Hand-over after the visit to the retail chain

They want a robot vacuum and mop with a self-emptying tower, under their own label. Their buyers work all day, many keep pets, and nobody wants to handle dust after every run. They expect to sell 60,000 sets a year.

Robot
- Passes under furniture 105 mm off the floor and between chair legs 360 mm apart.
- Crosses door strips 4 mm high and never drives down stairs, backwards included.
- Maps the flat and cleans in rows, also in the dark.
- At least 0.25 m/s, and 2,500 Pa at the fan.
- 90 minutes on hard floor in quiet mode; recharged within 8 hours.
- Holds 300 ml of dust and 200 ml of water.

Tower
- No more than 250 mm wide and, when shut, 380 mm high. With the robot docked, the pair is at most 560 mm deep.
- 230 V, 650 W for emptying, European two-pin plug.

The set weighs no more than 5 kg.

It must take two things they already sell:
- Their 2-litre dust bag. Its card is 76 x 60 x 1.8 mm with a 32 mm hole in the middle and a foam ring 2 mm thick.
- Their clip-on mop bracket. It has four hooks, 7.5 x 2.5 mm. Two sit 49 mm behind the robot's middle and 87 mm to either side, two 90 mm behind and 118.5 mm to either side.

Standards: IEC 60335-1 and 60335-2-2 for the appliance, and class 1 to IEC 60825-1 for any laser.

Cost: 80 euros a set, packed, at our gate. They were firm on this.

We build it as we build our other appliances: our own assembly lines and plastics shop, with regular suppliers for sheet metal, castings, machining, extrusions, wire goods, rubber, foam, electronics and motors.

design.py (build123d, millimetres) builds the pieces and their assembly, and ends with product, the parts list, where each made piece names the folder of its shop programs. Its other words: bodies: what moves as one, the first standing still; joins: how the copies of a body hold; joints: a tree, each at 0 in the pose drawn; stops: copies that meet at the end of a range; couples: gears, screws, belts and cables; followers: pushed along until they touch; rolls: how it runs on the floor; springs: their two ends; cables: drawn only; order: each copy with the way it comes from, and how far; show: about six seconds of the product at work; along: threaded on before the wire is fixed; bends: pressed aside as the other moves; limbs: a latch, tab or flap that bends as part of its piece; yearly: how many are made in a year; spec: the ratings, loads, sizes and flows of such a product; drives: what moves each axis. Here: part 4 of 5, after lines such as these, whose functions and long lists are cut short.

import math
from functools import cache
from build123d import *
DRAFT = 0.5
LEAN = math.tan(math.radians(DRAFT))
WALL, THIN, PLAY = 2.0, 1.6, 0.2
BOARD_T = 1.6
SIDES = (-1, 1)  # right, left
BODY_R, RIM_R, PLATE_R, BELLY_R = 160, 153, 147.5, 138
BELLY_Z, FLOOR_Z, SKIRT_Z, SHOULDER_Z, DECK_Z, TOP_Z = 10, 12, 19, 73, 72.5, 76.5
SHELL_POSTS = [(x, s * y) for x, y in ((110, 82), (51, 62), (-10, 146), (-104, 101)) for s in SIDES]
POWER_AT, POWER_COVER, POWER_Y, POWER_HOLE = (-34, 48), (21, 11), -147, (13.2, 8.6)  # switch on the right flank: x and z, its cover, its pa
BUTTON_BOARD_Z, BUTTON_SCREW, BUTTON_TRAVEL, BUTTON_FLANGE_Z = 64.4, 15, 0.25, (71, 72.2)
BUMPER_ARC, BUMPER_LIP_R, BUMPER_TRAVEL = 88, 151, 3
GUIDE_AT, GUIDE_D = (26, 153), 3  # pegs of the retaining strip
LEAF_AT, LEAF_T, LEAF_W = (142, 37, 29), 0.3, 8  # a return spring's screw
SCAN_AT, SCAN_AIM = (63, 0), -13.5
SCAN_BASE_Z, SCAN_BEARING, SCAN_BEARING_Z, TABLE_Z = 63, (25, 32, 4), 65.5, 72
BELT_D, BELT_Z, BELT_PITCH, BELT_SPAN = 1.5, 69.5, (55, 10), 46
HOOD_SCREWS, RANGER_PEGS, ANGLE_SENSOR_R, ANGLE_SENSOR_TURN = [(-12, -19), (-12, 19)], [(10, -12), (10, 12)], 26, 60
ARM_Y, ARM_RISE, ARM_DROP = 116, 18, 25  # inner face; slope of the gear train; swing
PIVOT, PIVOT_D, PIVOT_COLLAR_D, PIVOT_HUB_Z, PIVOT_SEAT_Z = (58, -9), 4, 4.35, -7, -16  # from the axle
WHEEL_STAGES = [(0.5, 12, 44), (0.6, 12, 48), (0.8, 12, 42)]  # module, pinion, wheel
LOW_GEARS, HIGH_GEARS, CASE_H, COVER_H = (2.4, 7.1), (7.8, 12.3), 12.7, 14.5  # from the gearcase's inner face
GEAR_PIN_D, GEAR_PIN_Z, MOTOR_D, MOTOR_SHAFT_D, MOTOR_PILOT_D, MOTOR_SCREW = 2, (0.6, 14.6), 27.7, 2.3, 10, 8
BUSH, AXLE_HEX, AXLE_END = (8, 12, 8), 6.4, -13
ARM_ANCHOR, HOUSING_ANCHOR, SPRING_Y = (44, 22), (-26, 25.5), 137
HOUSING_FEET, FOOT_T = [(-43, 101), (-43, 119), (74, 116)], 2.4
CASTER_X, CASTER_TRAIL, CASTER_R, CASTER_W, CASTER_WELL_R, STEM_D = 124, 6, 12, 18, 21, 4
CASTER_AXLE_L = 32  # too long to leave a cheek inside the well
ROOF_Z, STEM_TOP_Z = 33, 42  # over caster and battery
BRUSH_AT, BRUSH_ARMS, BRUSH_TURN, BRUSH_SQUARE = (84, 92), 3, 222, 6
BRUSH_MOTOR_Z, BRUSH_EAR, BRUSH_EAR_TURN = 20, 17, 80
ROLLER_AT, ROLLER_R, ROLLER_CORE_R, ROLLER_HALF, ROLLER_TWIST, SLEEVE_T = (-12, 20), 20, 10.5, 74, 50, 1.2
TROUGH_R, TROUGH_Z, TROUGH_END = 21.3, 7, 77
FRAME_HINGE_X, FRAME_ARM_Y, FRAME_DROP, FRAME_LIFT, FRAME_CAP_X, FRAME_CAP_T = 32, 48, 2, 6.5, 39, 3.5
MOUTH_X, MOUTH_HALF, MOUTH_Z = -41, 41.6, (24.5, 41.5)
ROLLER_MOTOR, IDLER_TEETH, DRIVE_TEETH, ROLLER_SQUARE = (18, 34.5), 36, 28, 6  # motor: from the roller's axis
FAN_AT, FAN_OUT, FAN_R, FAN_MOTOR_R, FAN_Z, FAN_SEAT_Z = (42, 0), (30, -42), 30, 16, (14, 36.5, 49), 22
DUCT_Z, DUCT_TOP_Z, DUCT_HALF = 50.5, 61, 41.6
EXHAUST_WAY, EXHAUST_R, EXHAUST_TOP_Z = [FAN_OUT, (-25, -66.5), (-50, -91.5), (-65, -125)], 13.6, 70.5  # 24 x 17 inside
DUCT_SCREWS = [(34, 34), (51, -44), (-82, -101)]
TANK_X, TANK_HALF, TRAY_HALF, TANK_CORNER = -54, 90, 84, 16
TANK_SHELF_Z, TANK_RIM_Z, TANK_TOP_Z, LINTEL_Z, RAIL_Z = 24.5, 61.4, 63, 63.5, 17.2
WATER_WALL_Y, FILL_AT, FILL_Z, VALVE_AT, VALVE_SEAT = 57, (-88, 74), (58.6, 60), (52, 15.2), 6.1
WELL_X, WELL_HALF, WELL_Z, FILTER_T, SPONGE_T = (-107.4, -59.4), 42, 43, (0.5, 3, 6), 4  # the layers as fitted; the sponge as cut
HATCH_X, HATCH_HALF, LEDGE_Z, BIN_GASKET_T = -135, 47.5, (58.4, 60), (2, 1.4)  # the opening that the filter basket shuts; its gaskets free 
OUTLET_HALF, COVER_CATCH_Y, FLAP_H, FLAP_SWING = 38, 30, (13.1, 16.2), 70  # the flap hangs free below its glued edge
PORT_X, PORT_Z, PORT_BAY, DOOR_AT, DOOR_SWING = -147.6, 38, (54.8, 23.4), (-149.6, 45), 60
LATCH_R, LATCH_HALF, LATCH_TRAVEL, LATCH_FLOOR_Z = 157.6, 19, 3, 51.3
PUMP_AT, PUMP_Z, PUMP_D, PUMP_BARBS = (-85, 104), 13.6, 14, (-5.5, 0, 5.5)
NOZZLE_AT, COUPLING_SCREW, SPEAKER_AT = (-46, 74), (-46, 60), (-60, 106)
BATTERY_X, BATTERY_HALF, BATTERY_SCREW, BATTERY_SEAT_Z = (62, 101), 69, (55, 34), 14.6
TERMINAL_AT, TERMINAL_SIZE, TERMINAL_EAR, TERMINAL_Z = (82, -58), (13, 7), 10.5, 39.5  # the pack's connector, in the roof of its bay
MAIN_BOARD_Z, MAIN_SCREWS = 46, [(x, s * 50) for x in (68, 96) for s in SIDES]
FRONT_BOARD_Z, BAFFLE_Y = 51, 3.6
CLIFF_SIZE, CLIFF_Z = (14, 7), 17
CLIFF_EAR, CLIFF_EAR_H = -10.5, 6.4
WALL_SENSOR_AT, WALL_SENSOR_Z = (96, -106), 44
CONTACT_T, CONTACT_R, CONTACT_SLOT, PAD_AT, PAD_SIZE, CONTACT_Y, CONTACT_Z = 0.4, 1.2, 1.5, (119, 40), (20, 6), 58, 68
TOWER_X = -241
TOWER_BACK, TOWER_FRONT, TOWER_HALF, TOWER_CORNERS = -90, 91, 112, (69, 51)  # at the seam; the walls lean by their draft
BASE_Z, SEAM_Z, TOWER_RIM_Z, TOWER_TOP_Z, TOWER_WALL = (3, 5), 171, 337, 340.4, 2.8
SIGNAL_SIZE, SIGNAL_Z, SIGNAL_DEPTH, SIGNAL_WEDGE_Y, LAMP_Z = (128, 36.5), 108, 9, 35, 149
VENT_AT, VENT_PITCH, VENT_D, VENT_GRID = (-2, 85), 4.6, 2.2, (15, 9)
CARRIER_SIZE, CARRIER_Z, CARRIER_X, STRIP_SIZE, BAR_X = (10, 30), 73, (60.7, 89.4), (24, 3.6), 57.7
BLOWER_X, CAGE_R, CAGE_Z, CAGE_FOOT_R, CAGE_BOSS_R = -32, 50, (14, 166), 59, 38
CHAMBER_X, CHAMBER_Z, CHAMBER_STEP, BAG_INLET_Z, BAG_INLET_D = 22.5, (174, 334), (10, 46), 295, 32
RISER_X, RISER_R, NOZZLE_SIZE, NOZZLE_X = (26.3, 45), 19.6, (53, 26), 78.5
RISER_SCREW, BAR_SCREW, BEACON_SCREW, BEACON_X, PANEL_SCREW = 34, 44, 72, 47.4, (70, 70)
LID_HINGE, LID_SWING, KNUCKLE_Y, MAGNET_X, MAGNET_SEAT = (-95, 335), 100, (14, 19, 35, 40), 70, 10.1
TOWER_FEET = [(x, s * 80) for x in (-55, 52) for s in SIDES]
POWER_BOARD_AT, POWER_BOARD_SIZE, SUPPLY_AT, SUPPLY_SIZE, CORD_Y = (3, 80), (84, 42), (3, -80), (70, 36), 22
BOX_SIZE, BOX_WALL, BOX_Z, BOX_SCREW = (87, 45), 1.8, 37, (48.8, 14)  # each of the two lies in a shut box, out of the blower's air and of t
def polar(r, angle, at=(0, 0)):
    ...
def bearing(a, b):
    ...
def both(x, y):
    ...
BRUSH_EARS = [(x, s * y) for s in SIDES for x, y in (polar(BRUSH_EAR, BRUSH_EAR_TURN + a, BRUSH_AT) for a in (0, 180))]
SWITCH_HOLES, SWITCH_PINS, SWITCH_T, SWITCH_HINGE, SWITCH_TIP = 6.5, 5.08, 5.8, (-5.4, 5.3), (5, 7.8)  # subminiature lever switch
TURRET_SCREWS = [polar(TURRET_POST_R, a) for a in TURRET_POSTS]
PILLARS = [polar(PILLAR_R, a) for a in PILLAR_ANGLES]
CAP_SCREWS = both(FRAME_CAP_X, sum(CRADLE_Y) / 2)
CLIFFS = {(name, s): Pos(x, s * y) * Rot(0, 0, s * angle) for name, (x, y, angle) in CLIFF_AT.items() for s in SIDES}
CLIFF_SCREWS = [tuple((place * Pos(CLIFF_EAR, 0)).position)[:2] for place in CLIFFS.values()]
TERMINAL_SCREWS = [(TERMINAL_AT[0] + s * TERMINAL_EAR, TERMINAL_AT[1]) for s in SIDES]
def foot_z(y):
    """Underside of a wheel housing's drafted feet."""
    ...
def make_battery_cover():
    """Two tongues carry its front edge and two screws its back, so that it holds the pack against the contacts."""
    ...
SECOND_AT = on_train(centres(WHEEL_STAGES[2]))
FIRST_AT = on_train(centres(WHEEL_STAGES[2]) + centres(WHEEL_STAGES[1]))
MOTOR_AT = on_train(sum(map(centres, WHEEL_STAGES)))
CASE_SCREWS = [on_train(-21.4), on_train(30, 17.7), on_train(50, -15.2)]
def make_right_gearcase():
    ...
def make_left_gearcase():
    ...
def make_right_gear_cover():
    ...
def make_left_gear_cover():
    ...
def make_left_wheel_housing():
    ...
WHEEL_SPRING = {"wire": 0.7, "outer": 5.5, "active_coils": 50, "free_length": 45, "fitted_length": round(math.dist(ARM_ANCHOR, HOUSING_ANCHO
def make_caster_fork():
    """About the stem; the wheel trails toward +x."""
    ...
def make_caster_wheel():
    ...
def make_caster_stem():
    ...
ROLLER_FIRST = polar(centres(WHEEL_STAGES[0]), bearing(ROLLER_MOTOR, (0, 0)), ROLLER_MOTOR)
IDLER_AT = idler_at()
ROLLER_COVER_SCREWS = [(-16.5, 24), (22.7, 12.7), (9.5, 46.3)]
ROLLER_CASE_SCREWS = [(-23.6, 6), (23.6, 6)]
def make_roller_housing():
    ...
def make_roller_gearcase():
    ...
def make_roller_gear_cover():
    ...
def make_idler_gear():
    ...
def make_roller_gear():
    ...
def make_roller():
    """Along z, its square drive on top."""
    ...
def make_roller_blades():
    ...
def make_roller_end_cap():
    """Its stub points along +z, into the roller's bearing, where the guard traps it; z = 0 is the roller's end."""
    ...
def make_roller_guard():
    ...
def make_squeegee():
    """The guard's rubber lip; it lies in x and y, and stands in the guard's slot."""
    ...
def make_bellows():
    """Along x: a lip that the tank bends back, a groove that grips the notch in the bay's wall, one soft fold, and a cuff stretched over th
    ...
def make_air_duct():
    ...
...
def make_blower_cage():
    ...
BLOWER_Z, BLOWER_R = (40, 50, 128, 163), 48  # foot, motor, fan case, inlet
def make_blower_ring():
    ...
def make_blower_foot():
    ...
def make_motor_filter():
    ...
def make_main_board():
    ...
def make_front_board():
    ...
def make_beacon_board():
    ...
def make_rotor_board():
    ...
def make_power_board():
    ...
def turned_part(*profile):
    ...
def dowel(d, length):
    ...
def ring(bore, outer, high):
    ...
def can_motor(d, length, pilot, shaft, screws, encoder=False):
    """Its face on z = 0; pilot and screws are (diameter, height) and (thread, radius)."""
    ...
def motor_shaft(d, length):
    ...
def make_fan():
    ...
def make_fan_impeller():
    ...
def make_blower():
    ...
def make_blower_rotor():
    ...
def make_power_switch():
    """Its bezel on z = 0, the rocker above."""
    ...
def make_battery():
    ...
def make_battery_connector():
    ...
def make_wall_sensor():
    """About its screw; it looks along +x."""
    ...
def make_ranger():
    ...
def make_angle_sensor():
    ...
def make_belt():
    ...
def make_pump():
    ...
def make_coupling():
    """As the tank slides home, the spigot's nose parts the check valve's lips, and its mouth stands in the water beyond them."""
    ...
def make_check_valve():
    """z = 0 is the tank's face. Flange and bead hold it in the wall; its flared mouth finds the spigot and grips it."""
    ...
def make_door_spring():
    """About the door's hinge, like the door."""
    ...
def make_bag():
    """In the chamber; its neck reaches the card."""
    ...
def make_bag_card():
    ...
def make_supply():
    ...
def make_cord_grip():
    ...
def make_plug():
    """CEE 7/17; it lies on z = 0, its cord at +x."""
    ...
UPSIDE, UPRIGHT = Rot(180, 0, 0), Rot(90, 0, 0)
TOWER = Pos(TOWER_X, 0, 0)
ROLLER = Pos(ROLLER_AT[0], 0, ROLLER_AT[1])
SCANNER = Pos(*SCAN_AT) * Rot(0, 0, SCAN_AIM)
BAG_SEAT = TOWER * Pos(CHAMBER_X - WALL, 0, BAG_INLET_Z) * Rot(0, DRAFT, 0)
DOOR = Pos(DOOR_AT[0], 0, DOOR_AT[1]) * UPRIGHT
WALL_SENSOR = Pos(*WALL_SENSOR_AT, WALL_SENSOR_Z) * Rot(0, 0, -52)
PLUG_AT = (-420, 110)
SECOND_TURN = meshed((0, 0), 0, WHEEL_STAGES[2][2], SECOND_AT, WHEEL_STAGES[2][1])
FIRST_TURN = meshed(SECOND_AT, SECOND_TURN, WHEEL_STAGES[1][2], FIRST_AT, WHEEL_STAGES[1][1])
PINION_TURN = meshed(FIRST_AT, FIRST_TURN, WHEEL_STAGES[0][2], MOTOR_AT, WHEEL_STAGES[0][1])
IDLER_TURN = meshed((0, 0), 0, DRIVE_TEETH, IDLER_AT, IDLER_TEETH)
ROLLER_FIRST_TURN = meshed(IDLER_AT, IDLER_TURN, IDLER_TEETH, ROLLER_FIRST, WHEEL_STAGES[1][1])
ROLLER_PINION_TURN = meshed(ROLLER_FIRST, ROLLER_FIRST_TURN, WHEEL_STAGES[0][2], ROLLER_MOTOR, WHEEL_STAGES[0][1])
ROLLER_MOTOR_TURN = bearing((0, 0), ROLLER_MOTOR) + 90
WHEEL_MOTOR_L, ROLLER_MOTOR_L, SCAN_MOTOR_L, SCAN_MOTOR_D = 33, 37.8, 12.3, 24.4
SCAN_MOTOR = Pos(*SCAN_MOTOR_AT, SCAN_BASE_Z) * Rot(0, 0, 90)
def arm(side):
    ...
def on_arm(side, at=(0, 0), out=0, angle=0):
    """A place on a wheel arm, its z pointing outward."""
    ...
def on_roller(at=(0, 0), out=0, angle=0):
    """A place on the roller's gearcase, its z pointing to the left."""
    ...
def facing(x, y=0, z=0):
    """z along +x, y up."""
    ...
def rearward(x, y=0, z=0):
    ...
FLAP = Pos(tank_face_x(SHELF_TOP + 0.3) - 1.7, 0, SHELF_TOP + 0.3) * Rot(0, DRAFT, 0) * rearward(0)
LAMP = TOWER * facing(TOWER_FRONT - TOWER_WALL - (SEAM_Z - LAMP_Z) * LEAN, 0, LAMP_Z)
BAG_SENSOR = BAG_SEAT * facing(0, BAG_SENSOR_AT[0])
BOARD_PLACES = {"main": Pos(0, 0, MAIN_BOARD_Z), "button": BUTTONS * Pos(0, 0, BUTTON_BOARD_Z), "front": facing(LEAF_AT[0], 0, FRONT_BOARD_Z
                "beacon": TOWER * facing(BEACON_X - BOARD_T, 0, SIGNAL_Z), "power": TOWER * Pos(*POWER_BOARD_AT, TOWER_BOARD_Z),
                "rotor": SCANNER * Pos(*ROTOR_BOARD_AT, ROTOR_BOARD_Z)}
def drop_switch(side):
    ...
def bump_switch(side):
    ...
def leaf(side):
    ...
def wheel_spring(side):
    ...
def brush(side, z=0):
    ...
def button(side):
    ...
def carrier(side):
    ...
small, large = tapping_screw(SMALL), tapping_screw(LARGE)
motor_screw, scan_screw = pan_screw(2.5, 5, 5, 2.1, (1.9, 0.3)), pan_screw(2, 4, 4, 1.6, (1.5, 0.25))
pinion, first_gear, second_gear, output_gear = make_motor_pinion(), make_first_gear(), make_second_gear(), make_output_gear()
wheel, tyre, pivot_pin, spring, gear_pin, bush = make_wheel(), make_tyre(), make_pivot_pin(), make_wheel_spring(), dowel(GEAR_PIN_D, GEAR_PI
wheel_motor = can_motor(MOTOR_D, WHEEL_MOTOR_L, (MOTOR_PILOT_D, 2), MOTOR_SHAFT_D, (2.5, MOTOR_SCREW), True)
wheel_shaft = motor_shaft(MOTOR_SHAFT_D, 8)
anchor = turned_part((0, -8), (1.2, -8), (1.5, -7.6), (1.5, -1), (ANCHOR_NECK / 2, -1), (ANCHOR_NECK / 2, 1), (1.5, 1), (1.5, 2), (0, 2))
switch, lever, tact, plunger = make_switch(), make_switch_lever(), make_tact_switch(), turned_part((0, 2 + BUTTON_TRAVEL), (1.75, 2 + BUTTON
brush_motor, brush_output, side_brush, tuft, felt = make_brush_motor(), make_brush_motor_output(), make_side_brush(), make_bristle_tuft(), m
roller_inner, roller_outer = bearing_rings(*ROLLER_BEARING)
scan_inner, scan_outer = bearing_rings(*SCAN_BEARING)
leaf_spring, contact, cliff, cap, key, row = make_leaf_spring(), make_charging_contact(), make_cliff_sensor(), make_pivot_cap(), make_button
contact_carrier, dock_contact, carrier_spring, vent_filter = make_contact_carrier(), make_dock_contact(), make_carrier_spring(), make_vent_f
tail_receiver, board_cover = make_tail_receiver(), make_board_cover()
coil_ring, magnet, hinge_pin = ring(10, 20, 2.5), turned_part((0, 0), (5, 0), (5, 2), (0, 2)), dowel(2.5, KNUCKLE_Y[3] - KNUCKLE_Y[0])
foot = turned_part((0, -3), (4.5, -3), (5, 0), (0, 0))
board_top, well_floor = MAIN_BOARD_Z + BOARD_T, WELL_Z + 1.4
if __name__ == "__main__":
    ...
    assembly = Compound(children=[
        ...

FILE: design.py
        arm(1) * make_left_wheel_housing(),  # Left wheel housing-1
        arm(-1) * make_right_gearcase(),  # Right gearcase-1
        arm(1) * make_left_gearcase(),  # Left gearcase-1
        arm(-1) * make_right_gear_cover(),  # Right gear cover-1
        arm(1) * make_left_gear_cover(),  # Left gear cover-1
        *[on_arm(s, MOTOR_AT, 0, ARM_RISE + 90) * wheel_motor for s in SIDES],  # Wheel motor
        *[on_arm(s, MOTOR_AT) * wheel_shaft for s in SIDES],  # Wheel motor shaft
        *[on_arm(s, polar(MOTOR_SCREW, ARM_RISE + a, MOTOR_AT), WALL) * motor_screw for s in SIDES for a in (-90, 90)],  # Motor screw
        *[on_arm(s, MOTOR_AT, 0, PINION_TURN) * pinion for s in SIDES],  # Motor pinion
        *[on_arm(s, FIRST_AT, 0, FIRST_TURN) * first_gear for s in SIDES],  # First gear
        *[on_arm(s, SECOND_AT, 0, SECOND_TURN) * second_gear for s in SIDES],  # Second gear
        *[on_arm(s) * output_gear for s in SIDES],  # Output gear
        *[on_arm(s, at, GEAR_PIN_Z[0]) * gear_pin for s in SIDES for at in (FIRST_AT, SECOND_AT)],  # Gear pin
        *[on_arm(s, out=WALL - BUSH[2]) * bush for s in SIDES],  # Axle bush
        *[on_arm(s, at, COVER_H) * small for s in SIDES for at in CASE_SCREWS],  # Gear cover screw
        *[on_arm(s) * wheel for s in SIDES],  # Wheel
        *[on_arm(s) * tyre for s in SIDES],  # Tyre
        *[on_arm(s, out=AXLE_END - WALL) * UPSIDE * large for s in SIDES],  # Wheel screw
        *[on_arm(s, PIVOT, COVER_H + PLAY) * pivot_pin for s in SIDES],  # Pivot pin
        *[on_arm(s, at, SPRING_Y - ARM_Y) * anchor for s in SIDES for at in (ARM_ANCHOR, HOUSING_ANCHOR)],  # Spring anchor
        *[wheel_spring(s) * spring for s in SIDES],  # Wheel spring
        *[drop_switch(s) * switch for s in SIDES],  # Drop switch
        *[drop_switch(s) * lever for s in SIDES],  # Drop switch lever
        *[Pos(x, s * y, 2 * SKIRT_Z + FOOT_T - foot_z(y)) * large for s in SIDES for x, y in HOUSING_FEET],  # Housing screw

        Pos(CASTER_X, 0) * make_caster_fork(),  # Caster fork-1
        Pos(CASTER_X + CASTER_TRAIL, 0, CASTER_R) * UPRIGHT * make_caster_wheel(),  # Caster wheel-1
        Pos(CASTER_X + CASTER_TRAIL, CASTER_AXLE_L / 2, CASTER_R) * UPRIGHT * dowel(3, CASTER_AXLE_L),  # Caster axle-1
        Pos(CASTER_X, 0, STEM_TOP_Z + PLAY) * make_caster_stem(),  # Caster stem-1
        *[Pos(BRUSH_AT[0], s * BRUSH_AT[1], BRUSH_MOTOR_Z) * Rot(0, 0, s * BRUSH_EAR_TURN) * brush_motor for s in SIDES],  # Brush motor
        *[brush(s, BRUSH_MOTOR_Z) * brush_output for s in SIDES],  # Brush motor output
        *[Pos(x, y, BRUSH_MOTOR_Z + 2) * small for x, y in BRUSH_EARS],  # Brush motor screw
        *[brush(s, BRUSH_MOTOR_Z - 2.25) * felt for s in SIDES],  # Felt ring
        *[brush(s) * side_brush for s in SIDES],  # Side brush
        *[brush(s) * Rot(0, 0, 360 * k / BRUSH_ARMS) * tuft for s in SIDES for k in range(BRUSH_ARMS)],  # Bristle tuft

        ROLLER * make_roller_housing(),  # Roller housing-1
        ROLLER * Pos(0, TROUGH_END, 0) * UPRIGHT * make_roller_gearcase(),  # Roller gearcase-1
        ROLLER * Pos(0, TROUGH_END, 0) * UPRIGHT * make_roller_gear_cover(),  # Roller gear cover-1
        on_roller(ROLLER_MOTOR, 0, ROLLER_MOTOR_TURN) * can_motor(MOTOR_D, ROLLER_MOTOR_L, (MOTOR_PILOT_D, 2), MOTOR_SHAFT_D, (2.5, MOTOR_SCREW)),  # Roller motor-1
        on_roller(ROLLER_MOTOR) * motor_shaft(MOTOR_SHAFT_D, 12),  # Roller motor shaft-1
        *[on_roller(polar(MOTOR_SCREW, ROLLER_MOTOR_TURN + a, ROLLER_MOTOR), WALL) * motor_screw for a in (0, 180)],  # Motor screw
        on_roller(ROLLER_MOTOR, 0, ROLLER_PINION_TURN) * pinion,  # Motor pinion-3
        on_roller(ROLLER_FIRST, 0, ROLLER_FIRST_TURN) * first_gear,  # First gear-3
        on_roller(IDLER_AT, 0, IDLER_TURN) * make_idler_gear(),  # Idler gear-1
        on_roller() * make_roller_gear(),  # Roller gear-1
        *[on_roller(at, GEAR_PIN_Z[0]) * gear_pin for at in (ROLLER_FIRST, IDLER_AT)],  # Gear pin
        *[on_roller(at, COVER_H) * small for at in ROLLER_COVER_SCREWS],  # Gear cover screw
        *[on_roller(at, THIN) * small for at in ROLLER_CASE_SCREWS],  # Gearcase screw
        on_roller(out=-TROUGH_END) * make_roller(),  # Roller-1
        on_roller(out=-TROUGH_END) * make_roller_blades(),  # Roller blades-1
        *[on_roller((0, 0), -TROUGH_END, a) * row for a in (0, 180)],  # Bristle row
        on_roller(out=-TROUGH_END - ROLLER_HALF) * roller_outer,  # Roller bearing outer ring-1
        on_roller(out=-TROUGH_END - ROLLER_HALF) * roller_inner,  # Roller bearing inner ring-1
        on_roller((0, 0), -TROUGH_END - ROLLER_HALF, 180) * make_roller_end_cap(),  # Roller end cap-1
        ROLLER * make_roller_guard(),  # Roller guard-1
        facing(ROLLER_AT[0] - 19.95, 0, 0.6) * make_squeegee(),  # Squeegee-1
        make_bellows(),  # Bellows-1
        *[Pos(x, y, ROLLER_AT[1] + 2.2) * cap for x, y in CAP_SCREWS],  # Pivot cap
        *[Pos(x, y, ROLLER_AT[1] + 2.2 + FRAME_CAP_T) * large for x, y in CAP_SCREWS],  # Pivot cap screw

        Pos(*FAN_AT) * make_fan_mount(),  # Fan mount-1
        Pos(*FAN_AT) * make_fan(),  # Fan-1
        Pos(*FAN_AT) * make_fan_impeller(),  # Fan impeller-1
        Pos(0, 0, DUCT_Z - 2) * make_fan_gasket(),  # Fan gasket-1
        make_air_duct(),  # Air duct-1
        make_duct_lid(),  # Duct lid-1
        rearward(TANK_X + 1.2, 0, 56.5) * make_duct_gasket(),  # Duct gasket-1
        Pos(*EXHAUST_WAY[-1], (DUCT_Z + EXHAUST_TOP_Z) / 2) * Rot(0, 0, bearing(*EXHAUST_WAY[-2:])) * facing(0) * make_muffler(),  # Muffler-1
        *[Pos(x, y, DUCT_Z + 1.5) * large for x, y in DUCT_SCREWS],  # Duct screw

        make_scanner_base(),  # Scanner base-1
        Pos(*SCAN_AT, SCAN_BEARING_Z) * scan_outer,  # Scanner bearing outer ring-1
        Pos(*SCAN_AT, SCAN_BEARING_Z) * scan_inner,  # Scanner bearing inner ring-1
        SCANNER * make_turntable(),  # Turntable-1
        SCANNER * make_scanner_hood(),  # Scanner hood-1
        SCANNER * make_ranger(),  # Laser ranger-1
        BOARD_PLACES["rotor"] * make_rotor_board(),  # Rotor board-1
        *[SCANNER * Pos(x, y, TABLE_Z - THIN) * UPSIDE * small for x, y in HOOD_SCREWS],  # Hood screw
        *[Pos(*SCAN_AT, z) * coil_ring for z in (SCAN_BASE_Z + 1.8, TABLE_Z - THIN - 2.5)],  # Power coil
        Pos(*SCAN_AT, SCAN_BASE_Z + 1.8) * Rot(0, 0, ANGLE_SENSOR_TURN) * make_angle_sensor(),  # Angle sensor-1
        Pos(*SCAN_AT, SCAN_BASE_Z) * turned_part((0, -2.5), (1.9, -2.5), (1.9, 0), (1.5, 0), (1.5, 4.2, 1.2), (0, 4.2)),  # Data receiver-1
        SCAN_MOTOR * can_motor(SCAN_MOTOR_D, SCAN_MOTOR_L, (6, 1.2), PULLEY_BORE + 0.02, (2, 8.5)),  # Scanner motor-1
        Pos(*SCAN_MOTOR_AT, SCAN_BASE_Z) * motor_shaft(PULLEY_BORE + 0.02, 8),  # Scanner motor shaft-1
        *[Pos(SCAN_MOTOR_AT[0], s * 8.5, SCAN_BASE_Z + 1.8) * scan_screw for s in SIDES],  # Scanner motor screw
        Pos(*SCAN_MOTOR_AT, BELT_Z) * make_scanner_pulley(),  # Scanner pulley-1
        Pos(*SCAN_AT, BELT_Z) * make_belt(),  # Scanner belt-1
        *[Pos(x, y, board_top + 1.8) * large for x, y in MAIN_SCREWS],  # Scanner screw
        Pos(*SCAN_AT) * make_turret_cap(),  # Turret cap-1
        *[Pos(SCAN_AT[0] + x, y, DECK_Z) * UPSIDE * small for x, y in TURRET_SCREWS],  # Turret screw

        BOARD_PLACES["main"] * make_main_board(),  # Main board-1
        BOARD_PLACES["front"] * make_front_board(),  # Front board-1
        *[facing(LEAF_AT[0] + BOARD_T, s * LEAF_AT[1], FRONT_BOARD_Z) * small for s in SIDES],  # Front board screw
        Pos(sum(BATTERY_X) / 2, 0, BELLY_Z + 2.6) * make_battery(),  # Battery-1
        Pos(*TERMINAL_AT) * make_battery_connector(),  # Battery connector-1
        *[Pos(x, y, TERMINAL_Z + THIN) * small for x, y in TERMINAL_SCREWS],  # Connector screw
        make_battery_cover(),  # Battery cover-1
        *[Pos(x, y, BATTERY_SEAT_Z - WALL) * UPSIDE * large for x, y in both(*BATTERY_SCREW)],  # Battery screw
        *[place * Pos(0, 0, CLIFF_Z) * cliff for place in CLIFFS.values()],  # Cliff sensor
        *[Pos(x, y, CLIFF_Z + CLIFF_EAR_H + THIN) * small for x, y in CLIFF_SCREWS],  # Cliff sensor screw
        WALL_SENSOR * make_wall_sensor(),  # Wall sensor-1
        Pos(*WALL_SENSOR_AT, WALL_SENSOR_Z + THIN) * small,  # Wall sensor screw-1
        Pos(POWER_AT[0], POWER_Y - 0.1, POWER_AT[1]) * UPRIGHT * make_power_switch(),  # Power switch-1
        Pos(*SPEAKER_AT, FLOOR_Z) * turned_part((8.5, 0), (10, 0), (10, 1.6), (6, 2.4), (6, 4), (0, 4), (0, 1)),  # Speaker-1
        Pos(*PUMP_AT, PUMP_Z) * make_pump(),  # Pump-1
        make_coupling(),  # Water coupling-1
        Pos(*COUPLING_SCREW, 19.1) * small,  # Coupling screw-1

        make_tank_body(),  # Tank body-1
        make_tank_tray(),  # Tank tray-1
        make_tank_lid(),  # Tank lid-1
        Pos(0, 0, LEDGE_Z[1]) * make_bin_gasket(),  # Bin gasket-1
        make_filter_basket(),  # Filter basket-1
        facing(BASKET_FACE_X - 0.05 + BIN_GASKET_T[1] - BIN_GASKET_T[0]) * make_outlet_gasket(),  # Outlet gasket-1
        rearward(tank_face_x(VALVE_AT[1]), *VALVE_AT) * make_check_valve(),  # Check valve-1
        Pos(0, 0, well_floor) * make_filter_mesh(),  # Filter mesh-1
        Pos(0, 0, well_floor + FILTER_T[0]) * make_filter_sponge(),  # Filter sponge-1
        Pos(0, 0, well_floor + sum(FILTER_T[:2])) * make_fine_filter(),  # Fine filter-1
        make_filter_cover(),  # Filter cover-1
        Pos(*FILL_AT) * make_fill_cap(),  # Fill cap-1
        FLAP * make_inlet_flap(),  # Inlet flap-1
        make_tank_latch(),  # Tank latch-1
        Pos(*LATCH_SPRING_AT, LATCH_FLOOR_Z) * make_latch_spring(),  # Latch spring-1
        DOOR * make_emptying_door(),  # Emptying door-1
        DOOR * make_door_spring(),  # Door spring-1
        make_port_frame(),  # Port frame-1

        TOWER * make_tower_base(),  # Tower base-1
        *[TOWER * Pos(x, y, BASE_Z[0]) * foot for x, y in TOWER_FEET],  # Foot
        TOWER * make_lower_shell(),  # Lower shell-1
        TOWER * make_tower_shell(),  # Tower shell-1
        TOWER * make_dock_panel(),  # Dock panel-1
        *[TOWER * Pos(x, y, BASE_Z[0]) * UPSIDE * large for x, y in both(*PANEL_SCREW)],  # Panel screw
        TOWER * make_signal_window(),  # Signal window-1
        BOARD_PLACES["beacon"] * make_beacon_board(),  # Beacon board-1
        TOWER * facing(BEACON_X, 0, SIGNAL_Z) * make_beacon_mask(),  # Beacon mask-1
        *[TOWER * rearward(BEACON_X - BOARD_T, s * BEACON_SCREW, SIGNAL_Z) * small for s in SIDES],  # Beacon screw
        LAMP * turned_part((0, -6), (1.9, -6), (1.9, 0), (1.45, 0), (1.45, 2.7, 0.8), (0, 2.7)),  # Tower lamp-1
        *[carrier(s) * contact_carrier for s in SIDES],  # Contact carrier
        *[carrier(s) * Pos(0, 0, CARRIER_BRIDGE + CONTACT_T) * Rot(0, 180, 0) * dock_contact for s in SIDES],  # Dock contact
        *[TOWER * facing(BAR_X, s * CONTACT_Y, CARRIER_Z) * carrier_spring for s in SIDES],  # Carrier spring
        TOWER * facing(BAR_X, 0, CARRIER_Z) * make_spring_bar(),  # Spring bar-1
        *[TOWER * rearward(BAR_X - WALL, s * BAR_SCREW, CARRIER_Z) * small for s in SIDES],  # Bar screw
        TOWER * make_riser(),  # Riser-1
        TOWER * make_riser_cover(),  # Riser cover-1
        TOWER * rearward(RISER_X[0] - THIN, 0, BAG_INLET_Z) * make_riser_gasket(),  # Riser gasket-1
        *[TOWER * rearward(RISER_X[1] - WALL, s * RISER_SCREW, PORT_Z) * large for s in SIDES],  # Riser screw
        TOWER * make_port_seal(),  # Port seal-1
        TOWER * Pos(BLOWER_X, 0) * make_blower_foot(),  # Blower foot-1
        TOWER * Pos(BLOWER_X, 0) * make_blower(),  # Blower-1
        TOWER * Pos(BLOWER_X, 0) * make_blower_rotor(),  # Blower rotor-1
        TOWER * Pos(BLOWER_X, 0) * make_blower_ring(),  # Blower ring-1
        TOWER * Pos(BLOWER_X, 0) * make_blower_cage(),  # Blower cage-1
        *[TOWER * Pos(x, y, CAGE_Z[0] + WALL) * large for x, y in CAGE_FEET],  # Cage screw
        *[TOWER * Pos(VENT_AT[0], s * (TOWER_HALF - TOWER_WALL - (SEAM_Z - VENT_AT[1]) * LEAN), VENT_AT[1]) * Rot(-s * DRAFT, 0, 0) * Rot(90 * s, 0, 0) * vent_filter for s in SIDES],  # Vent filter
        BOARD_PLACES["power"] * make_power_board(),  # Power board-1
        TOWER * Pos(*SUPPLY_AT, TOWER_BOARD_Z) * make_supply(),  # Power supply-1
        *[TOWER * Pos(x, y, TOWER_BOARD_Z + BOARD_T) * small for x, y in POWER_BOARD_SCREWS + SUPPLY_SCREWS],  # Tower board screw
        *[TOWER * Pos(*at, BOX_Z + BOX_WALL / 2) * way * board_cover for at, way in ((SUPPLY_AT, UPSIDE), (POWER_BOARD_AT, Rot()))],  # Board cover
        *[TOWER * Pos(x, y, BOX_Z + BOX_WALL) * small for x, y in BOX_SCREWS],  # Board cover screw
        TOWER * make_cord_grip(),  # Cord grip-1
        Pos(*PLUG_AT) * make_plug(),  # Mains plug-1
        TOWER * make_bag_chamber(),  # Bag chamber-1
        *[TOWER * Pos(x, y, CHAMBER_Z[0] + WALL) * large for x, y in CAGE_BOSSES],  # Chamber screw
        BAG_SEAT * make_bag_holder(),  # Bag holder-1
        BAG_SENSOR * turned_part((0, 0), (4, 0), (4, 2.1), (5, 2.1), (5, 11), (0, 11)),  # Bag sensor-1
        TOWER * Pos(BLOWER_X, 0, CHAMBER_Z[0] + WALL) * make_motor_filter(),  # Motor filter-1
        TOWER * make_bag(),  # Dust bag-1
        BAG_SEAT * make_bag_card(),  # Bag card-1

        BAG_SEAT * facing(-BAG_SEAL_T[1]) * ring(BAG_INLET_D, BAG_INLET_D + 10, BAG_SEAL_T[0]),  # Bag seal-1
        TOWER * make_lid(),  # Lid-1
        TOWER * Pos(0, 0, TOWER_TOP_Z - 2.2 - 3) * make_lid_gasket(),  # Lid gasket-1
        *[TOWER * Pos(LID_HINGE[0], s * KNUCKLE_Y[3], LID_HINGE[1]) * Rot(90 * s, 0, 0) * hinge_pin for s in SIDES],  # Hinge pin
        *[TOWER * Pos(MAGNET_X, 0, z) * magnet for z in (CHAMBER_Z[1], TOWER_RIM_Z - 0.8)],  # Lid magnet
    ])


# ---------------------------------------------------------------- the product

BLACK, GLOSS, GREY, SMOKE = "#1c1c1e plastic", "#08080a plastic", "#55575a plastic", "#3a3c40 plastic"
X, Y, Z = [1, 0, 0], [0, 1, 0], [0, 0, 1]
BACK, RIGHT, BELOW = [-1, 0, 0], [0, -1, 0], [0, 0, -1]
HANDS = [(-1, "right", 1), (1, "left", 2)]  # side, its name, the number of its copies


def made(material, finish, *names, **more):
    return {name: {"folder": name.lower().replace(" ", "_"), "material": material, "finish": finish, **more} for name in names}


def bought(what, material, finish, grams, **more):
    """The pieces of one unit, each with its mass."""
    return {name: {"bought": what, "material": material, "finish": finish, "grams": g, **(more if k == 0 else {})} for k, (name, g) in enumerate(grams.items())}


def standard(size, *names):
    return {name: {"bought": size} for name in names}


def tapped(d, pitch, radius):
    return [{"male": False, "d": d, "pitch": pitch, "from": [s * radius, 0, 0], "to": [s * radius, 0, -4]} for s in SIDES]


def copies(name, count, first=1):
    return [f"{name}-{first + k}" for k in range(count)]


def share(name, count, k):
    """The copies that belong to module k, of which each has count."""
    return copies(name, count, 1 + count * (k - 1))


def ones(*names, k=1):
    return [f"{name}-{k}" for name in names]


def at(place):
    return [round(v, 3) for v in place.position]


def put(names, way=None, travel=30):
    return {"put": names if isinstance(names, list) else [names], **({"from": way, "travel": travel} if way else {})}


def group(name, steps, way, travel):
    return [{"group": name, "steps": steps}, put("@" + name, way, travel)]


def hinge(name, on, place, axis, **more):
    return {"name": name, "type": "hinge", "on": on, "moves": name, "at": at(place), "axis": axis, **more}


def slide(name, on, place, axis, travel, **more):
    return {"name": name, "type": "slide", "on": on, "moves": name, "at": at(place), "axis": axis, "range": travel, **more}


def mesh(follows, drive, follower_teeth, driver_teeth, *between):
    return {"follows": follows, "drive": drive, "ratio": -driver_teeth / follower_teeth, "between": list(between)}


pieces = {
    **made("ABS", BLACK, "Chassis", "Upper shell", "Bumper", "Bumper strip", "Battery cover", "Right wheel housing", "Left wheel housing", "Right gearcase", "Left gearcase",
           "Roller housing", "Roller guard", "Roller end cap", "Pivot cap", "Scanner base", "Turntable", "Tank body", "Tank tray", "Tank lid", "Filter basket", "Filter cover", "Emptying door", "Port frame",
           "Tank latch", "Contact carrier", "Spring bar", "Beacon mask", "Tower shell", "Lid", "Bag holder", "Riser"),
    **made("ABS V0", BLACK, "Tower base", "Lower shell", "Dock panel", "Bag chamber", "Board cover"),  # they close the mains room
    **made("ABS", GLOSS, "Top plate"),
    **made("ABS", "#2e2f32 plastic", "Wheel", "Scanner hood"),
    **made("ABS", GREY, "Air duct", "Duct lid", "Roller"),
    **made("ABS", "clear", "Riser cover"),
    **made("PC-ABS", SMOKE, "Turret cap"),
    **made("PC", SMOKE, "Button"),
    **made("PC", GLOSS, "Signal window"),
    **made("PC", "#404246 plastic", "Bumper window"),
    **made("PP V0", GREY, "Blower cage"),
    **made("acetal (POM)", "white plastic", "Motor pinion", "Second gear", "Idler gear"),
    **made("PA6", "#e6dfc8 plastic", "First gear", "Output gear", "Roller gear"),
    **made("PA6", BLACK, "Caster fork"),
    **made("acetal (POM)", BLACK, "Caster wheel", "Right gear cover", "Left gear cover", "Roller gearcase", "Roller gear cover"),
    **made("TPE", "black rubber", "Tyre", "Side brush"),
    **made("TPU", "black rubber", "Roller blades"),
    **made("rubber EPDM", "black rubber", "Fan mount", "Blower ring", "Blower foot", "Squeegee", "Inlet flap"),
    **made("silicone", "black rubber", "Switch cover", "Fill cap"),
    **made("silicone", "black rubber", "Bellows", "Port seal", flexible=True),  # 30 Shore A
    **made("foam", "dark grey foam", "Fan gasket", "Duct gasket", "Muffler", "Bin gasket", "Outlet gasket", "Filter sponge", "Riser gasket", "Lid gasket", "Motor filter", "Vent filter"),
    **made("felt", "grey felt", "Felt ring"),
    **made("fabric", "white fabric", "Filter mesh"),
    **made("stainless spring steel 301", "stainless steel", "Leaf spring", flexible=True),
    **made("phosphor bronze", "nickel", "Rear contact", "Floor contact", folder="charging_contact", flexible=True, set=True),
    **made("phosphor bronze", "nickel", "Dock contact", flexible=True, set=True),
    **made("spring steel", "steel", "Wheel spring", "Carrier spring"),
    **made("stainless spring steel 301", "stainless steel", "Latch spring"),  # the tank is rinsed
    **made("cold-heading steel C10C", "zinc steel", "Pivot pin", "Caster stem"),
    **made("brass C360", "brass", "Scanner pulley"),
    **made("FR4", "green", "Main board", "Button board", "Front board", "Rotor board", "Beacon board", "Power board"),
    **standard("TAPPING 2.9x9.5", "Shell screw", "Wheel screw", "Housing screw", "Pivot cap screw", "Duct screw", "Scanner screw", "Battery screw", "Panel screw", "Riser screw", "Cage screw", "Chamber screw"),
    **standard("TAPPING 2.2x6.5", "Button board screw", "Strip screw", "Leaf screw", "Gear cover screw", "Gearcase screw", "Brush motor screw", "Hood screw", "Turret screw", "Front board screw", "Wall sensor screw",
               "Coupling screw", "Cliff sensor screw", "Connector screw", "Beacon screw", "Bar screw", "Tower board screw", "Board cover screw"),
    **standard("ISO7045 M2.5x5", "Motor screw"), **standard("ISO7045 M2x4", "Scanner motor screw"),  # both with a locking patch
    **standard("ISO2338 2x14", "Gear pin"), **standard("ISO2338 3x32", "Caster axle"),
    **bought("hinge pin 2.5 x 26, knurled at one end", "stainless steel 304", "stainless steel", {"Hinge pin": 1}),
    **standard("MAGNET 10x2", "Lid magnet"), **standard("FOOT 10x3", "Foot"),
    **bought("ball bearing 688, 8 x 16 x 5, sealed", "bearing steel", "steel", {"Roller bearing outer ring": 2.6, "Roller bearing inner ring": 1.3}),
    **bought("thin section ball bearing 6705, 25 x 32 x 4", "bearing steel", "steel", {"Scanner bearing outer ring": 4.4, "Scanner bearing inner ring": 2.8}),
    **bought("sintered bronze bush 8 x 12 x 8", "sintered bronze", "bronze", {"Axle bush": 3.4}),
    **bought("grooved pin with neck 3 x 10, DIN 1469", "steel", "steel", {"Spring anchor": 0.5}),
    **bought("torsion spring 0.35 x 3.9, 7 coils, preloaded 60 degrees", "stainless steel 301", "stainless steel", {"Door spring": 0.1}, flexible=True),
    **bought("brushed DC motor 365, 12 V 0.5 A, 5200 rpm, 0.006 N m, with knurled shaft and magnetic encoder", "steel", "zinc steel", {"Wheel motor": 62, "Wheel motor shaft": 0.5}, threads=tapped(2.5, 0.45, MOTOR_SCREW)),
    **bought("brushed DC motor 27.7 x 38, 12 V 1.1 A, 9500 rpm, 0.009 N m, with long knurled shaft", "steel", "zinc steel", {"Roller motor": 75, "Roller motor shaft": 0.5}, threads=tapped(2.5, 0.45, MOTOR_SCREW)),
    **bought("flat brushed DC motor 24.4 x 12, 5 V 0.08 A, 2400 rpm, 0.0006 N m, with knurled shaft", "steel", "zinc steel", {"Scanner motor": 21.6, "Scanner motor shaft": 0.3}, threads=tapped(2, 0.4, 8.5)),
    **bought("gear motor 12 V 0.2 A, 50:1, 150 rpm, 0.04 N m, square output", "steel", "zinc steel", {"Brush motor": 48, "Brush motor output": 2}),
    **bought("brushless DC motor 14.4 V 22 W, 26000 rpm, with centrifugal impeller, 3000 Pa, driver and speed signal", "PBT", BLACK, {"Fan": 98, "Fan impeller": 17}),
    **bought("vacuum blower, universal motor 230 V 650 W, 16 kPa, with thermal cut-out", "steel", "zinc steel", {"Blower": 650, "Blower rotor": 300}),
    **bought("subminiature microswitch with lever, 13 x 6, 3 A, for the bumper", "PBT", BLACK, {"Bump switch": 0.5, "Bump switch lever": 0.1}),
    **bought("subminiature microswitch with lever, 13 x 6, 3 A, for the wheel", "PBT", BLACK, {"Drop switch": 0.5, "Drop switch lever": 0.1}),
    **bought("tactile switch 6 x 6 x 4.3, 1.6 N", "PA6", BLACK, {"Button switch": 0.2, "Button switch plunger": 0.03}),
    **bought("miniature rocker switch 15 x 10, 6 A", "PA6", BLACK, {"Power switch": 2}),
    **bought("lithium-ion battery pack 4S 18650, 14.4 V 2500 mAh, 10 A, with protection board and thermistor", "steel", "blue plastic", {"Battery": 200}),
    **bought("battery connector, three sprung contacts at 4 mm, 10 A", "PBT", BLACK, {"Battery connector": 1.5}),
    **bought("infrared cliff sensor 3.3 V", "PC", GLOSS, {"Cliff sensor": 1.5}),
    **bought("infrared wall sensor 3.3 V", "PC", GLOSS, {"Wall sensor": 2}),
    **bought("infrared receiver 38 kHz, sensor 3.3 V, 5 x 7", "PC", GLOSS, {"Tail receiver": 0.3}),
    **bought("laser triangulation range sensor 5 V, class 1, 8 m, with optical data link", "PC", GLOSS, {"Laser ranger": 24}),
    **bought("inductive power coil 20 x 2.5 on ferrite, 24 uH, 5 V 1.5 W", "copper", "copper", {"Power coil": 3}),
    **bought("slotted optical sensor 5 V, open collector", "PC", GLOSS, {"Angle sensor": 0.2}),
    **bought("PIN photodiode 3 mm with daylight filter, infrared sensor 3.3 V", "PC", GLOSS, {"Data receiver": 0.1}),
    **bought("round drive belt 1.5 mm, endless, 195 long", "polyurethane", "black rubber", {"Scanner belt": 0.4}, flexible=True),
    **bought("voice prompt speaker, 20 across and 4 high, 8 ohm 0.5 W", "steel", "zinc steel", {"Speaker": 2.5}),
    **bought("miniature diaphragm water pump 5 V 0.15 A", "ABS", "white plastic", {"Pump": 18}),
    **bought("elbow coupling 3 mm with spigot, 14.4 long with a tapered nose", "acetal", "white plastic", {"Water coupling": 0.7}),
    **bought("duckbill check valve for a 6 mm hole, opened by a 3 mm spigot", "silicone", "white rubber", {"Check valve": 0.3}),
    **bought("pleated fine filter H11, 84 x 48 x 6", "paper", "white paper", {"Fine filter": 7}),
    **bought("nylon bristle bundle 3 x 46", "PA6", BLACK, {"Bristle tuft": 0.15}, flexible=True),
    **bought("nylon bristle strip 134 x 8, fused into a keel 2.8 x 3", "PA6", BLACK, {"Bristle row": 1.5}),
    **bought("isolated open frame power supply 230 V to 19 V, 0.7 A", "FR4", "green", {"Power supply": 48}),
    **bought("indicator LED 3 mm, blue, 3 V 10 mA", "PC", GLOSS, {"Tower lamp": 0.2}),
    **bought("reflective bag sensor 5 V, sealed", "PC", BLACK, {"Bag sensor": 1.5}),
    **bought("strain relief bushing 10 x 8, which clamps a cord of 5.4", "PA6", BLACK, {"Cord grip": 0.8}),
    **bought("mains plug CEE 7/17, 16 A, with 1.5 m cord 2 x 0.75 mm2", "PVC", BLACK, {"Mains plug": 95}),
    **bought("nonwoven dust bag 2 l with self-closing card", "fabric", "white fabric", {"Dust bag": 16}),
    **bought("nonwoven dust bag 2 l with self-closing card", "card", "brown card", {"Bag card": 5}),
    **bought("nonwoven dust bag 2 l with self-closing card", "foam", "dark grey foam", {"Bag seal": 0.1}),
}

TANK = ones("Tank body", "Tank tray", "Tank lid", "Bin gasket", "Filter basket", "Outlet gasket", "Check valve", "Filter mesh", "Filter sponge", "Fine filter", "Filter cover", "Fill cap", "Inlet flap", "Port frame", "Latch spring", "Door spring")
bodies = {
    "robot": ["Chassis-1"],
    "bumper": ones("Bumper", "Bumper window", "Bumper strip") + copies("Strip screw", len(PILLARS)),
    "caster swivel": ones("Caster fork", "Caster stem", "Caster axle"),
    "caster wheel": ["Caster wheel-1"],
    "roller frame": ones("Roller housing", "Roller gearcase", "Roller gear cover", "Roller motor", "Roller end cap", "Roller bearing inner ring", "Roller guard", "Squeegee")
    + share("Motor screw", 2, 3) + share("Gear pin", 2, 3) + share("Gear cover screw", 3, 3) + copies("Gearcase screw", 2),
    "roller": ones("Roller", "Roller blades", "Roller bearing outer ring", "Roller gear") + copies("Bristle row", 2),
    "roller idler": ["Idler gear-1"], "roller first gear": ["First gear-3"], "roller rotor": ["Roller motor shaft-1", "Motor pinion-3"],
    "fan": ["Fan impeller-1"],
    "scanner": ones("Turntable", "Scanner hood", "Laser ranger", "Rotor board", "Scanner bearing inner ring") + copies("Hood screw", 2) + ["Power coil-2"],
    "scanner rotor": ones("Scanner motor shaft", "Scanner pulley"),
    "tank": TANK, "latch": ["Tank latch-1"], "door": ["Emptying door-1"],
    "dock": ones("Tower base", "Lower shell", "Tower shell", "Dock panel", "Signal window", "Beacon board", "Beacon mask", "Tower lamp", "Spring bar", "Riser", "Riser cover", "Riser gasket", "Port seal", "Blower foot", "Blower", "Blower ring",
                 "Blower cage", "Power board", "Power supply", "Cord grip", "Mains plug", "Bag chamber", "Bag holder", "Bag sensor", "Motor filter", "Dust bag", "Bag card", "Bag seal", "Lid magnet")
    + [c for name in ("Panel screw", "Beacon screw", "Carrier spring", "Bar screw", "Riser screw", "Vent filter", "Hinge pin", "Board cover") for c in copies(name, 2)]
    + [c for name in ("Foot", "Cage screw", "Chamber screw", "Board cover screw") for c in copies(name, 4)] + copies("Tower board screw", 8),
    "blower": ["Blower rotor-1"],
    "lid": ["Lid-1", "Lid gasket-1", "Lid magnet-2"],
}

joins = [[f"{a}-1", f"{b}-1", how] for a, b, how in [
    ("Top plate", "Upper shell", "glue"), ("Switch cover", "Upper shell", "press"), ("Bumper window", "Bumper", "glue"), ("Caster stem", "Caster fork", "press"), ("Caster axle", "Caster fork", "press"),
    ("Roller blades", "Roller", "overmould"), ("Roller bearing outer ring", "Roller", "glue"), ("Roller bearing inner ring", "Roller end cap", "press"), ("Roller guard", "Roller housing", "snap"),
    ("Squeegee", "Roller guard", "glue"), ("Bellows", "Chassis", "press"), ("Fan mount", "Chassis", "press"), ("Fan", "Fan mount", "press"), ("Duct lid", "Air duct", "weld"), ("Fan gasket", "Air duct", "glue"),
    ("Duct gasket", "Air duct", "glue"), ("Muffler", "Air duct", "glue"), ("Scanner bearing outer ring", "Scanner base", "glue"), ("Scanner bearing inner ring", "Turntable", "glue"), ("Laser ranger", "Turntable", "glue"),
    ("Power coil", "Scanner base", "glue"), ("Angle sensor", "Scanner base", "glue"), ("Data receiver", "Scanner base", "glue"), ("Scanner pulley", "Scanner motor shaft", "press"), ("Power switch", "Chassis", "snap"), ("Speaker", "Chassis", "glue"),
    ("Pump", "Chassis", "glue"), ("Tank tray", "Tank body", "weld"), ("Tank lid", "Tank body", "weld"), ("Port frame", "Tank body", "weld"), ("Check valve", "Tank tray", "press"), ("Filter cover", "Filter basket", "snap"),
    ("Filter basket", "Tank lid", "snap"), ("Bin gasket", "Tank lid", "glue"), ("Outlet gasket", "Tank body", "glue"), ("Rotor board", "Turntable", "glue"), ("Beacon mask", "Beacon board", "glue"),
    ("Fill cap", "Tank lid", "press"), ("Inlet flap", "Tank body", "glue"), ("Signal window", "Dock panel", "glue"), ("Tower lamp", "Lower shell", "glue"), ("Riser cover", "Riser", "weld"),
    ("Riser gasket", "Riser cover", "glue"), ("Port seal", "Riser", "press"), ("Blower foot", "Tower base", "press"), ("Blower", "Blower foot", "press"), ("Blower ring", "Blower", "press"),
    ("Bag holder", "Bag chamber", "weld"), ("Bag card", "Bag holder", "rests"), ("Bag sensor", "Bag chamber", "glue"), ("Lid magnet", "Bag chamber", "glue"), ("Lid gasket", "Lid", "glue")]]
joins += [["Power coil-2", "Turntable-1", "glue"], ["Lid magnet-2", "Lid-1", "glue"], ["Motor pinion-3", "Roller motor shaft-1", "press"]]
joins += [[c, f"{to}-1", how] for names, to, how in [
    (share("Gear pin", 2, 3), "Roller gearcase", "press"), (copies("Bristle row", 2), "Roller", "glue"), (copies("Tail receiver", 2), "Upper shell", "glue"), (copies("Bump switch", 2), "Chassis", "glue"),
    (copies("Floor contact", 2), "Chassis", "stake"), (copies("Rear contact", 2), "Upper shell", "stake"), (copies("Button switch", 2), "Button board", "solder"), (copies("Foot", 4), "Tower base", "glue"),
    (copies("Vent filter", 2), "Lower shell", "glue"), (copies("Hinge pin", 2), "Tower shell", "press")] for c in names]

joints = [
    slide("dock", "robot", Pos(-BODY_R, 0, PORT_Z), BACK, [0, 400], comes_out=True),
    slide("bumper", "robot", Pos(GUIDE_AT[0], 0, SKIRT_Z), BACK, [0, BUMPER_TRAVEL]),  # a knock on one side also skews it on its two pegs
    hinge("caster swivel", "robot", Pos(CASTER_X, 0, ROOF_Z + 4), Z),
    hinge("caster wheel", "caster swivel", Pos(CASTER_X + CASTER_TRAIL, 0, CASTER_R), Y),
    hinge("roller frame", "robot", Pos(FRAME_HINGE_X, 0, ROLLER_AT[1]), Y, range=[-FRAME_DROP, FRAME_LIFT], lifted=True, holds_by="load"),  # its weight keeps the roller on the floor
    hinge("roller", "roller frame", ROLLER, Y),
    hinge("roller idler", "roller frame", on_roller(IDLER_AT, 8), Y),
    hinge("roller first gear", "roller frame", on_roller(ROLLER_FIRST, 8), Y),
    hinge("roller rotor", "roller frame", on_roller(ROLLER_MOTOR), Y),
    hinge("fan", "robot", Pos(*FAN_AT, FAN_Z[1]), Z),
    hinge("scanner", "robot", Pos(*SCAN_AT, SCAN_BEARING_Z + 2), Z),
    hinge("scanner rotor", "robot", Pos(*SCAN_MOTOR_AT, SCAN_BASE_Z), Z),
    slide("tank", "robot", Pos(-100, 0, RAIL_Z), BACK, [0, 115], comes_out=True, after={"dock": 400, "latch": LATCH_TRAVEL}),
    slide("latch", "tank", Pos(*LATCH_SPRING_AT, LATCH_Z[0]), BELOW, [0, LATCH_TRAVEL]),
    hinge("door", "tank", DOOR, Y, range=[0, DOOR_SWING], holds_by="load"),  # the tower's suction opens it, and its spring shuts it
    hinge("blower", "dock", TOWER * Pos(BLOWER_X, 0, BLOWER_Z[2]), Z),
    hinge("lid", "dock", TOWER * Pos(LID_HINGE[0], 0, LID_HINGE[1]), RIGHT, range=[0, LID_SWING], holds_by="hand"),
]
stops = [
    {"joint": "bumper", "at": 0, "between": ["Bumper strip-1", "Chassis-1"]}, {"joint": "bumper", "at": BUMPER_TRAVEL, "between": ["Bumper strip-1", "Chassis-1"]},
    {"joint": "roller frame", "at": -FRAME_DROP, "between": ["Roller housing-1", "Chassis-1"]}, {"joint": "roller frame", "at": FRAME_LIFT, "between": ["Roller housing-1", "Air duct-1"]},
    {"joint": "latch", "at": 0, "between": ["Tank latch-1", "Tank lid-1"]}, {"joint": "latch", "at": LATCH_TRAVEL, "between": ["Tank latch-1", "Tank body-1"]},
    {"joint": "door", "at": 0, "between": ["Emptying door-1", "Tank body-1"]},
    {"joint": "lid", "at": 0, "between": ["Lid-1", "Tower shell-1"]}, {"joint": "lid", "at": LID_SWING, "between": ["Lid-1", "Tower shell-1"]},
]
couples = [
    mesh("roller idler", "roller", IDLER_TEETH, DRIVE_TEETH, "Idler gear-1", "Roller gear-1"),
    mesh("roller first gear", "roller idler", WHEEL_STAGES[1][1], IDLER_TEETH, "First gear-3", "Idler gear-1"),
    mesh("roller rotor", "roller first gear", *WHEEL_STAGES[0][1:], "Motor pinion-3", "First gear-3"),
    {"follows": "scanner rotor", "drive": "scanner", "between": ["Scanner pulley-1", "Turntable-1"], "belt": "Scanner belt-1"},
]
drives = [
    {"joint": "roller", "by": ones("Roller motor", "Roller motor shaft"), "rated": 0.058, "peak": 0.14, "speed": 6000},  # the peak is at its bridge's limit of 2.5 A
    {"joint": "fan", "by": ones("Fan", "Fan impeller"), "rated": 0.006, "peak": 0.01, "speed": 156000},
    {"joint": "scanner", "by": ones("Scanner motor", "Scanner motor shaft"), "rated": 0.003, "peak": 0.009, "speed": 1800},
    {"joint": "blower", "by": ones("Blower", "Blower rotor"), "rated": 0.12, "peak": 0.3, "speed": 180000},
]
springs = [
    {"copy": "Latch spring-1", "from": ["tank", [*LATCH_SPRING_AT, LATCH_FLOOR_Z]], "to": ["latch", [*LATCH_SPRING_AT, LATCH_FLOOR_Z + LATCH_SPRING["fitted_length"]]]},
    {"copy": "Door spring-1", "from": ["tank", at(DOOR * Pos(-8, 3, 24.6))], "to": ["door", at(DOOR * Pos(0.25, -9, 22.2))]},
]
limbs = [{"name": "flap", "of": "Inlet flap-1", "box": [[-MOUTH_HALF - 1, -1, -1], [MOUTH_HALF + 1, FLAP_H[0], 2]], "at": at(FLAP * Pos(0, FLAP_H[0], 0.25)), "axis": Y, "range": [0, FLAP_SWING]}]
followers, modules = [], []
CARRIER_OUT, CARRIER_IN = 1.5, CARRIER_X[0] - BAR_X

for s, hand, k in HANDS:
    case, cover, housing = (f"{hand.title()} {name}-1" for name in ("gearcase", "gear cover", "wheel housing"))
    arm_anchor, housing_anchor = share("Spring anchor", 2, k)
    out, inward = [0, s, 0], [0, -s, 0]
    bodies |= {
        f"{hand} arm": [case, cover, arm_anchor, *ones("Wheel motor", "Axle bush", k=k), *share("Motor screw", 2, k), *share("Gear pin", 2, k), *share("Gear cover screw", 3, k)],
        f"{hand} wheel": ones("Output gear", "Wheel", "Tyre", "Wheel screw", k=k),
        f"{hand} second gear": [f"Second gear-{k}"], f"{hand} first gear": [f"First gear-{k}"], f"{hand} rotor": ones("Wheel motor shaft", "Motor pinion", k=k),
        f"{hand} brush": ones("Brush motor output", "Side brush", k=k) + share("Bristle tuft", BRUSH_ARMS, k),
        f"{hand} drop lever": [f"Drop switch lever-{k}"], f"{hand} bump lever": [f"Bump switch lever-{k}"],
        f"{hand} button": ones("Button", "Button switch plunger", k=k), f"{hand} contact": ones("Contact carrier", "Dock contact", k=k),
    }
    joins += [[*ones(a, b, k=k), how] for a, b, how in [("Motor pinion", "Wheel motor shaft", "press"), ("Tyre", "Wheel", "overmould"), ("Side brush", "Brush motor output", "press"), ("Dock contact", "Contact carrier", "stake")]]
    joins += [[c, case, "press"] for c in (f"Axle bush-{k}", *share("Gear pin", 2, k))] + [[c, housing, "press"] for c in (housing_anchor, f"Pivot pin-{k}")]
    joins += [[arm_anchor, cover, "press"], [f"Drop switch-{k}", housing, "glue"]] + [[c, f"Side brush-{k}", "overmould"] for c in share("Bristle tuft", BRUSH_ARMS, k)]
    joints += [
        hinge(f"{hand} arm", "robot", on_arm(s, PIVOT, 7), RIGHT, range=[0, ARM_DROP], lifted=True, holds_by="load"),
        hinge(f"{hand} wheel", f"{hand} arm", on_arm(s, out=-2), Y),
        hinge(f"{hand} second gear", f"{hand} arm", on_arm(s, SECOND_AT, 7), Y),
        hinge(f"{hand} first gear", f"{hand} arm", on_arm(s, FIRST_AT, 7), Y),
        hinge(f"{hand} rotor", f"{hand} arm", on_arm(s, MOTOR_AT), Y),
        hinge(f"{hand} brush", "robot", brush(s, BRUSH_MOTOR_Z), Z),
        hinge(f"{hand} drop lever", "robot", drop_switch(s) * Pos(*SWITCH_HINGE, SWITCH_T / 2), Y, range=[0, 10.5]),
        hinge(f"{hand} bump lever", "robot", bump_switch(s) * Pos(*SWITCH_HINGE, SWITCH_T / 2), [0, 0, s], range=[0, 10.5]),
        slide(f"{hand} button", "robot", button(s) * Pos(0, 0, DECK_Z), BELOW, [0, BUTTON_TRAVEL]),
        slide(f"{hand} contact", "dock", carrier(s), BACK, [-CARRIER_OUT, CARRIER_IN]),
    ]
    stops += [{"joint": f"{hand} arm", "at": 0, "between": [case, housing]}, {"joint": f"{hand} arm", "at": ARM_DROP, "between": [case, "Chassis-1"]},
              {"joint": f"{hand} contact", "at": -CARRIER_OUT, "between": [f"Contact carrier-{k}", "Dock panel-1"]}, {"joint": f"{hand} contact", "at": CARRIER_IN, "between": [f"Contact carrier-{k}", "Spring bar-1"]}]
    couples += [mesh(f"{hand} second gear", f"{hand} wheel", *WHEEL_STAGES[2][1:], *ones("Second gear", "Output gear", k=k)),
                mesh(f"{hand} first gear", f"{hand} second gear", *WHEEL_STAGES[1][1:], *ones("First gear", "Second gear", k=k)),
                mesh(f"{hand} rotor", f"{hand} first gear", *WHEEL_STAGES[0][1:], *ones("Motor pinion", "First gear", k=k))]
    drives += [{"joint": f"{hand} wheel", "by": ones("Wheel motor", "Wheel motor shaft", k=k), "rated": 0.24, "peak": 0.8, "speed": 540},
               {"joint": f"{hand} brush", "by": ones("Brush motor", "Brush motor output", k=k), "rated": 0.04, "peak": 0.12, "speed": 900}]
    springs += [{"copy": f"Wheel spring-{k}", "from": ["robot", at(wheel_spring(s))], "to": [f"{hand} arm", at(wheel_spring(s) * Pos(0, 0, WHEEL_SPRING["fitted_length"]))]},
                {"copy": f"Carrier spring-{k}", "from": ["dock", [TOWER_X + BAR_X, s * CONTACT_Y, CARRIER_Z]], "to": [f"{hand} contact", at(carrier(s) * Pos(0, 0, -1.8))]},
                {"copy": f"Leaf spring-{k}", "from": ["robot", at(leaf(s))], "to": ["bumper", at(leaf(s) * Pos(0, 28.3, 15.9))]}]
    followers += [{"joint": f"{hand} drop lever", "between": [f"Drop switch lever-{k}", f"Wheel motor-{k}"], "toward": -1},
                  {"joint": f"{hand} bump lever", "between": [f"Bump switch lever-{k}", "Bumper-1"], "toward": -1},
                  {"joint": f"{hand} contact", "between": ones("Dock contact", "Rear contact", k=k), "toward": -1}]
    modules += group(f"{hand} module", [
        put(housing), put(ones("Drop switch", "Drop switch lever", k=k), inward, 10), put(housing_anchor, out, 10),
        *group(f"{hand} gear arm", [
            put(case), put(f"Axle bush-{k}", out, 25), put(share("Gear pin", 2, k), out, 20),
            *group(f"{hand} motor", [put(ones("Wheel motor", "Wheel motor shaft", k=k)), put(f"Motor pinion-{k}", out, 10)], inward, 15),
            put(share("Motor screw", 2, k), out, 20), put(f"Output gear-{k}", out, 35), put(f"First gear-{k}", out, 20), put(f"Second gear-{k}", out, 20),
            put(cover, out, 10), put(share("Gear cover screw", 3, k), out, 10), put(arm_anchor, out, 10),
            *group(f"{hand} tyred wheel", [put(f"Wheel-{k}"), put(f"Tyre-{k}", out, 20)], inward, 20), put(f"Wheel screw-{k}", inward, 15)], out, 65),
        put(f"Pivot pin-{k}", out, 35), put(f"Wheel spring-{k}", out, 10)], Z, 70)

order = [
    put("Chassis-1"), put(copies("Cliff sensor", len(CLIFFS)), Z, 50), put(copies("Cliff sensor screw", len(CLIFFS)), Z, 50), put("Battery connector-1", Z, 30), put(copies("Connector screw", 2), Z, 30),
    put(copies("Floor contact", 2), BELOW, 10), put("Speaker-1", Z, 50), put("Pump-1", Z, 50), put("Power switch-1", RIGHT, 20),
    put("Water coupling-1", Z, 45), put("Coupling screw-1", Z, 45),
    *group("caster", [put("Caster fork-1"), put("Caster wheel-1", BELOW, 30), put("Caster axle-1", Y, 40)], BELOW, 30), put("Caster stem-1", Z, 20),
    put(copies("Felt ring", 2), Z, 45), put(ones("Brush motor", "Brush motor output"), Z, 50), put(ones("Brush motor", "Brush motor output", k=2), Z, 50), put(copies("Brush motor screw", 4), Z, 45),
    put(ones("Bump switch", "Bump switch lever"), Z, 30), put(ones("Bump switch", "Bump switch lever", k=2), Z, 30), put(copies("Leaf spring", 2), X, 20), put(copies("Leaf screw", 2), X, 25),
    *modules, put(copies("Housing screw", 6), Z, 60),
    *group("roller module", [
        put("Roller housing-1"),
        *group("roller drive", [
            put("Roller gearcase-1"), put(share("Gear pin", 2, 3), Y, 20), *group("roller motor", [put(ones("Roller motor", "Roller motor shaft")), put("Motor pinion-3", Y, 15)], RIGHT, 20),
            put(share("Motor screw", 2, 3), Y, 20), put("First gear-3", Y, 20), put("Roller gear-1", Y, 20), put("Idler gear-1", Y, 20), put("Roller gear cover-1", Y, 10), put(share("Gear cover screw", 3, 3), Y, 10)], Y, 45),
        put(copies("Gearcase screw", 2), Y, 25), put("Bellows-1", BACK, 15)], Z, 60),
    put(copies("Pivot cap", 2), Z, 50), put(copies("Pivot cap screw", 2), Z, 55),
    put("Fan mount-1", Z, 60), put(ones("Fan", "Fan impeller"), Z, 60),
    *group("duct", [put("Air duct-1"), put("Duct lid-1", Z, 10), put("Fan gasket-1", BELOW, 10), put("Duct gasket-1", BACK, 10), put("Muffler-1", RIGHT, 15)], Z, 30), put(copies("Duct screw", 3), Z, 30),
    put("Wall sensor-1", Z, 30), put("Wall sensor screw-1", Z, 35), put("Main board-1", Z, 30), put("Front board-1", X, 20), put(copies("Front board screw", 2), X, 20),
    *group("scanner unit", [
        put("Scanner base-1"), put("Power coil-1", Z, 10), put("Angle sensor-1", Z, 10), put("Data receiver-1", BELOW, 10), put(ones("Scanner bearing outer ring", "Scanner bearing inner ring"), Z, 10),
        put(ones("Scanner motor", "Scanner motor shaft"), BELOW, 25), put(copies("Scanner motor screw", 2), Z, 10), put("Scanner pulley-1", Z, 10),
        *group("scanner head", [put("Turntable-1"), put("Power coil-2", BELOW, 10), put("Laser ranger-1", Z, 10), put("Rotor board-1", Z, 20), put("Scanner hood-1", Z, 25), put(copies("Hood screw", 2), BELOW, 15)], Z, 10),
        {"put": ["Scanner belt-1"], "in_place": "wound"}], Z, 30),
    put(copies("Scanner screw", 4), Z, 45),
    *group("tank unit", [
        put("Tank body-1"), *group("tray", [put("Tank tray-1"), put("Check valve-1", X, 12)], BELOW, 10), put("Inlet flap-1", Z, 40),
        *group("sprung door", [put("Emptying door-1"), put("Door spring-1", RIGHT, 10)], BACK, 20), put("Port frame-1", BACK, 20),
        put("Latch spring-1", Z, 15), put("Tank latch-1", Z, 15), put("Tank lid-1", Z, 25), put("Bin gasket-1", Z, 10),
        put("Outlet gasket-1", Z, 20), put("Filter basket-1", Z, 25), put("Filter mesh-1", Z, 25), put("Filter sponge-1", Z, 25), put("Fine filter-1", Z, 25),
        put("Filter cover-1", Z, 15), put("Fill cap-1", Z, 12)], BACK, 120),
    *group("top", [
        put("Upper shell-1"), put("Top plate-1", Z, 10), put("Turret cap-1", Z, 10), put(copies("Turret screw", 3), BELOW, 15), put(copies("Button", 2), BELOW, 20),
        *group("keys", [put("Button board-1"), put(ones("Button switch", "Button switch plunger"), Z, 10), put(ones("Button switch", "Button switch plunger", k=2), Z, 10)], BELOW, 20),
        put(copies("Button board screw", 2), BELOW, 15), put(copies("Rear contact", 2), BELOW, 15), put(copies("Tail receiver", 2), BELOW, 15), put("Switch cover-1", RIGHT, 10)], Z, 80),
    put(copies("Shell screw", len(SHELL_POSTS)), BELOW, 70),
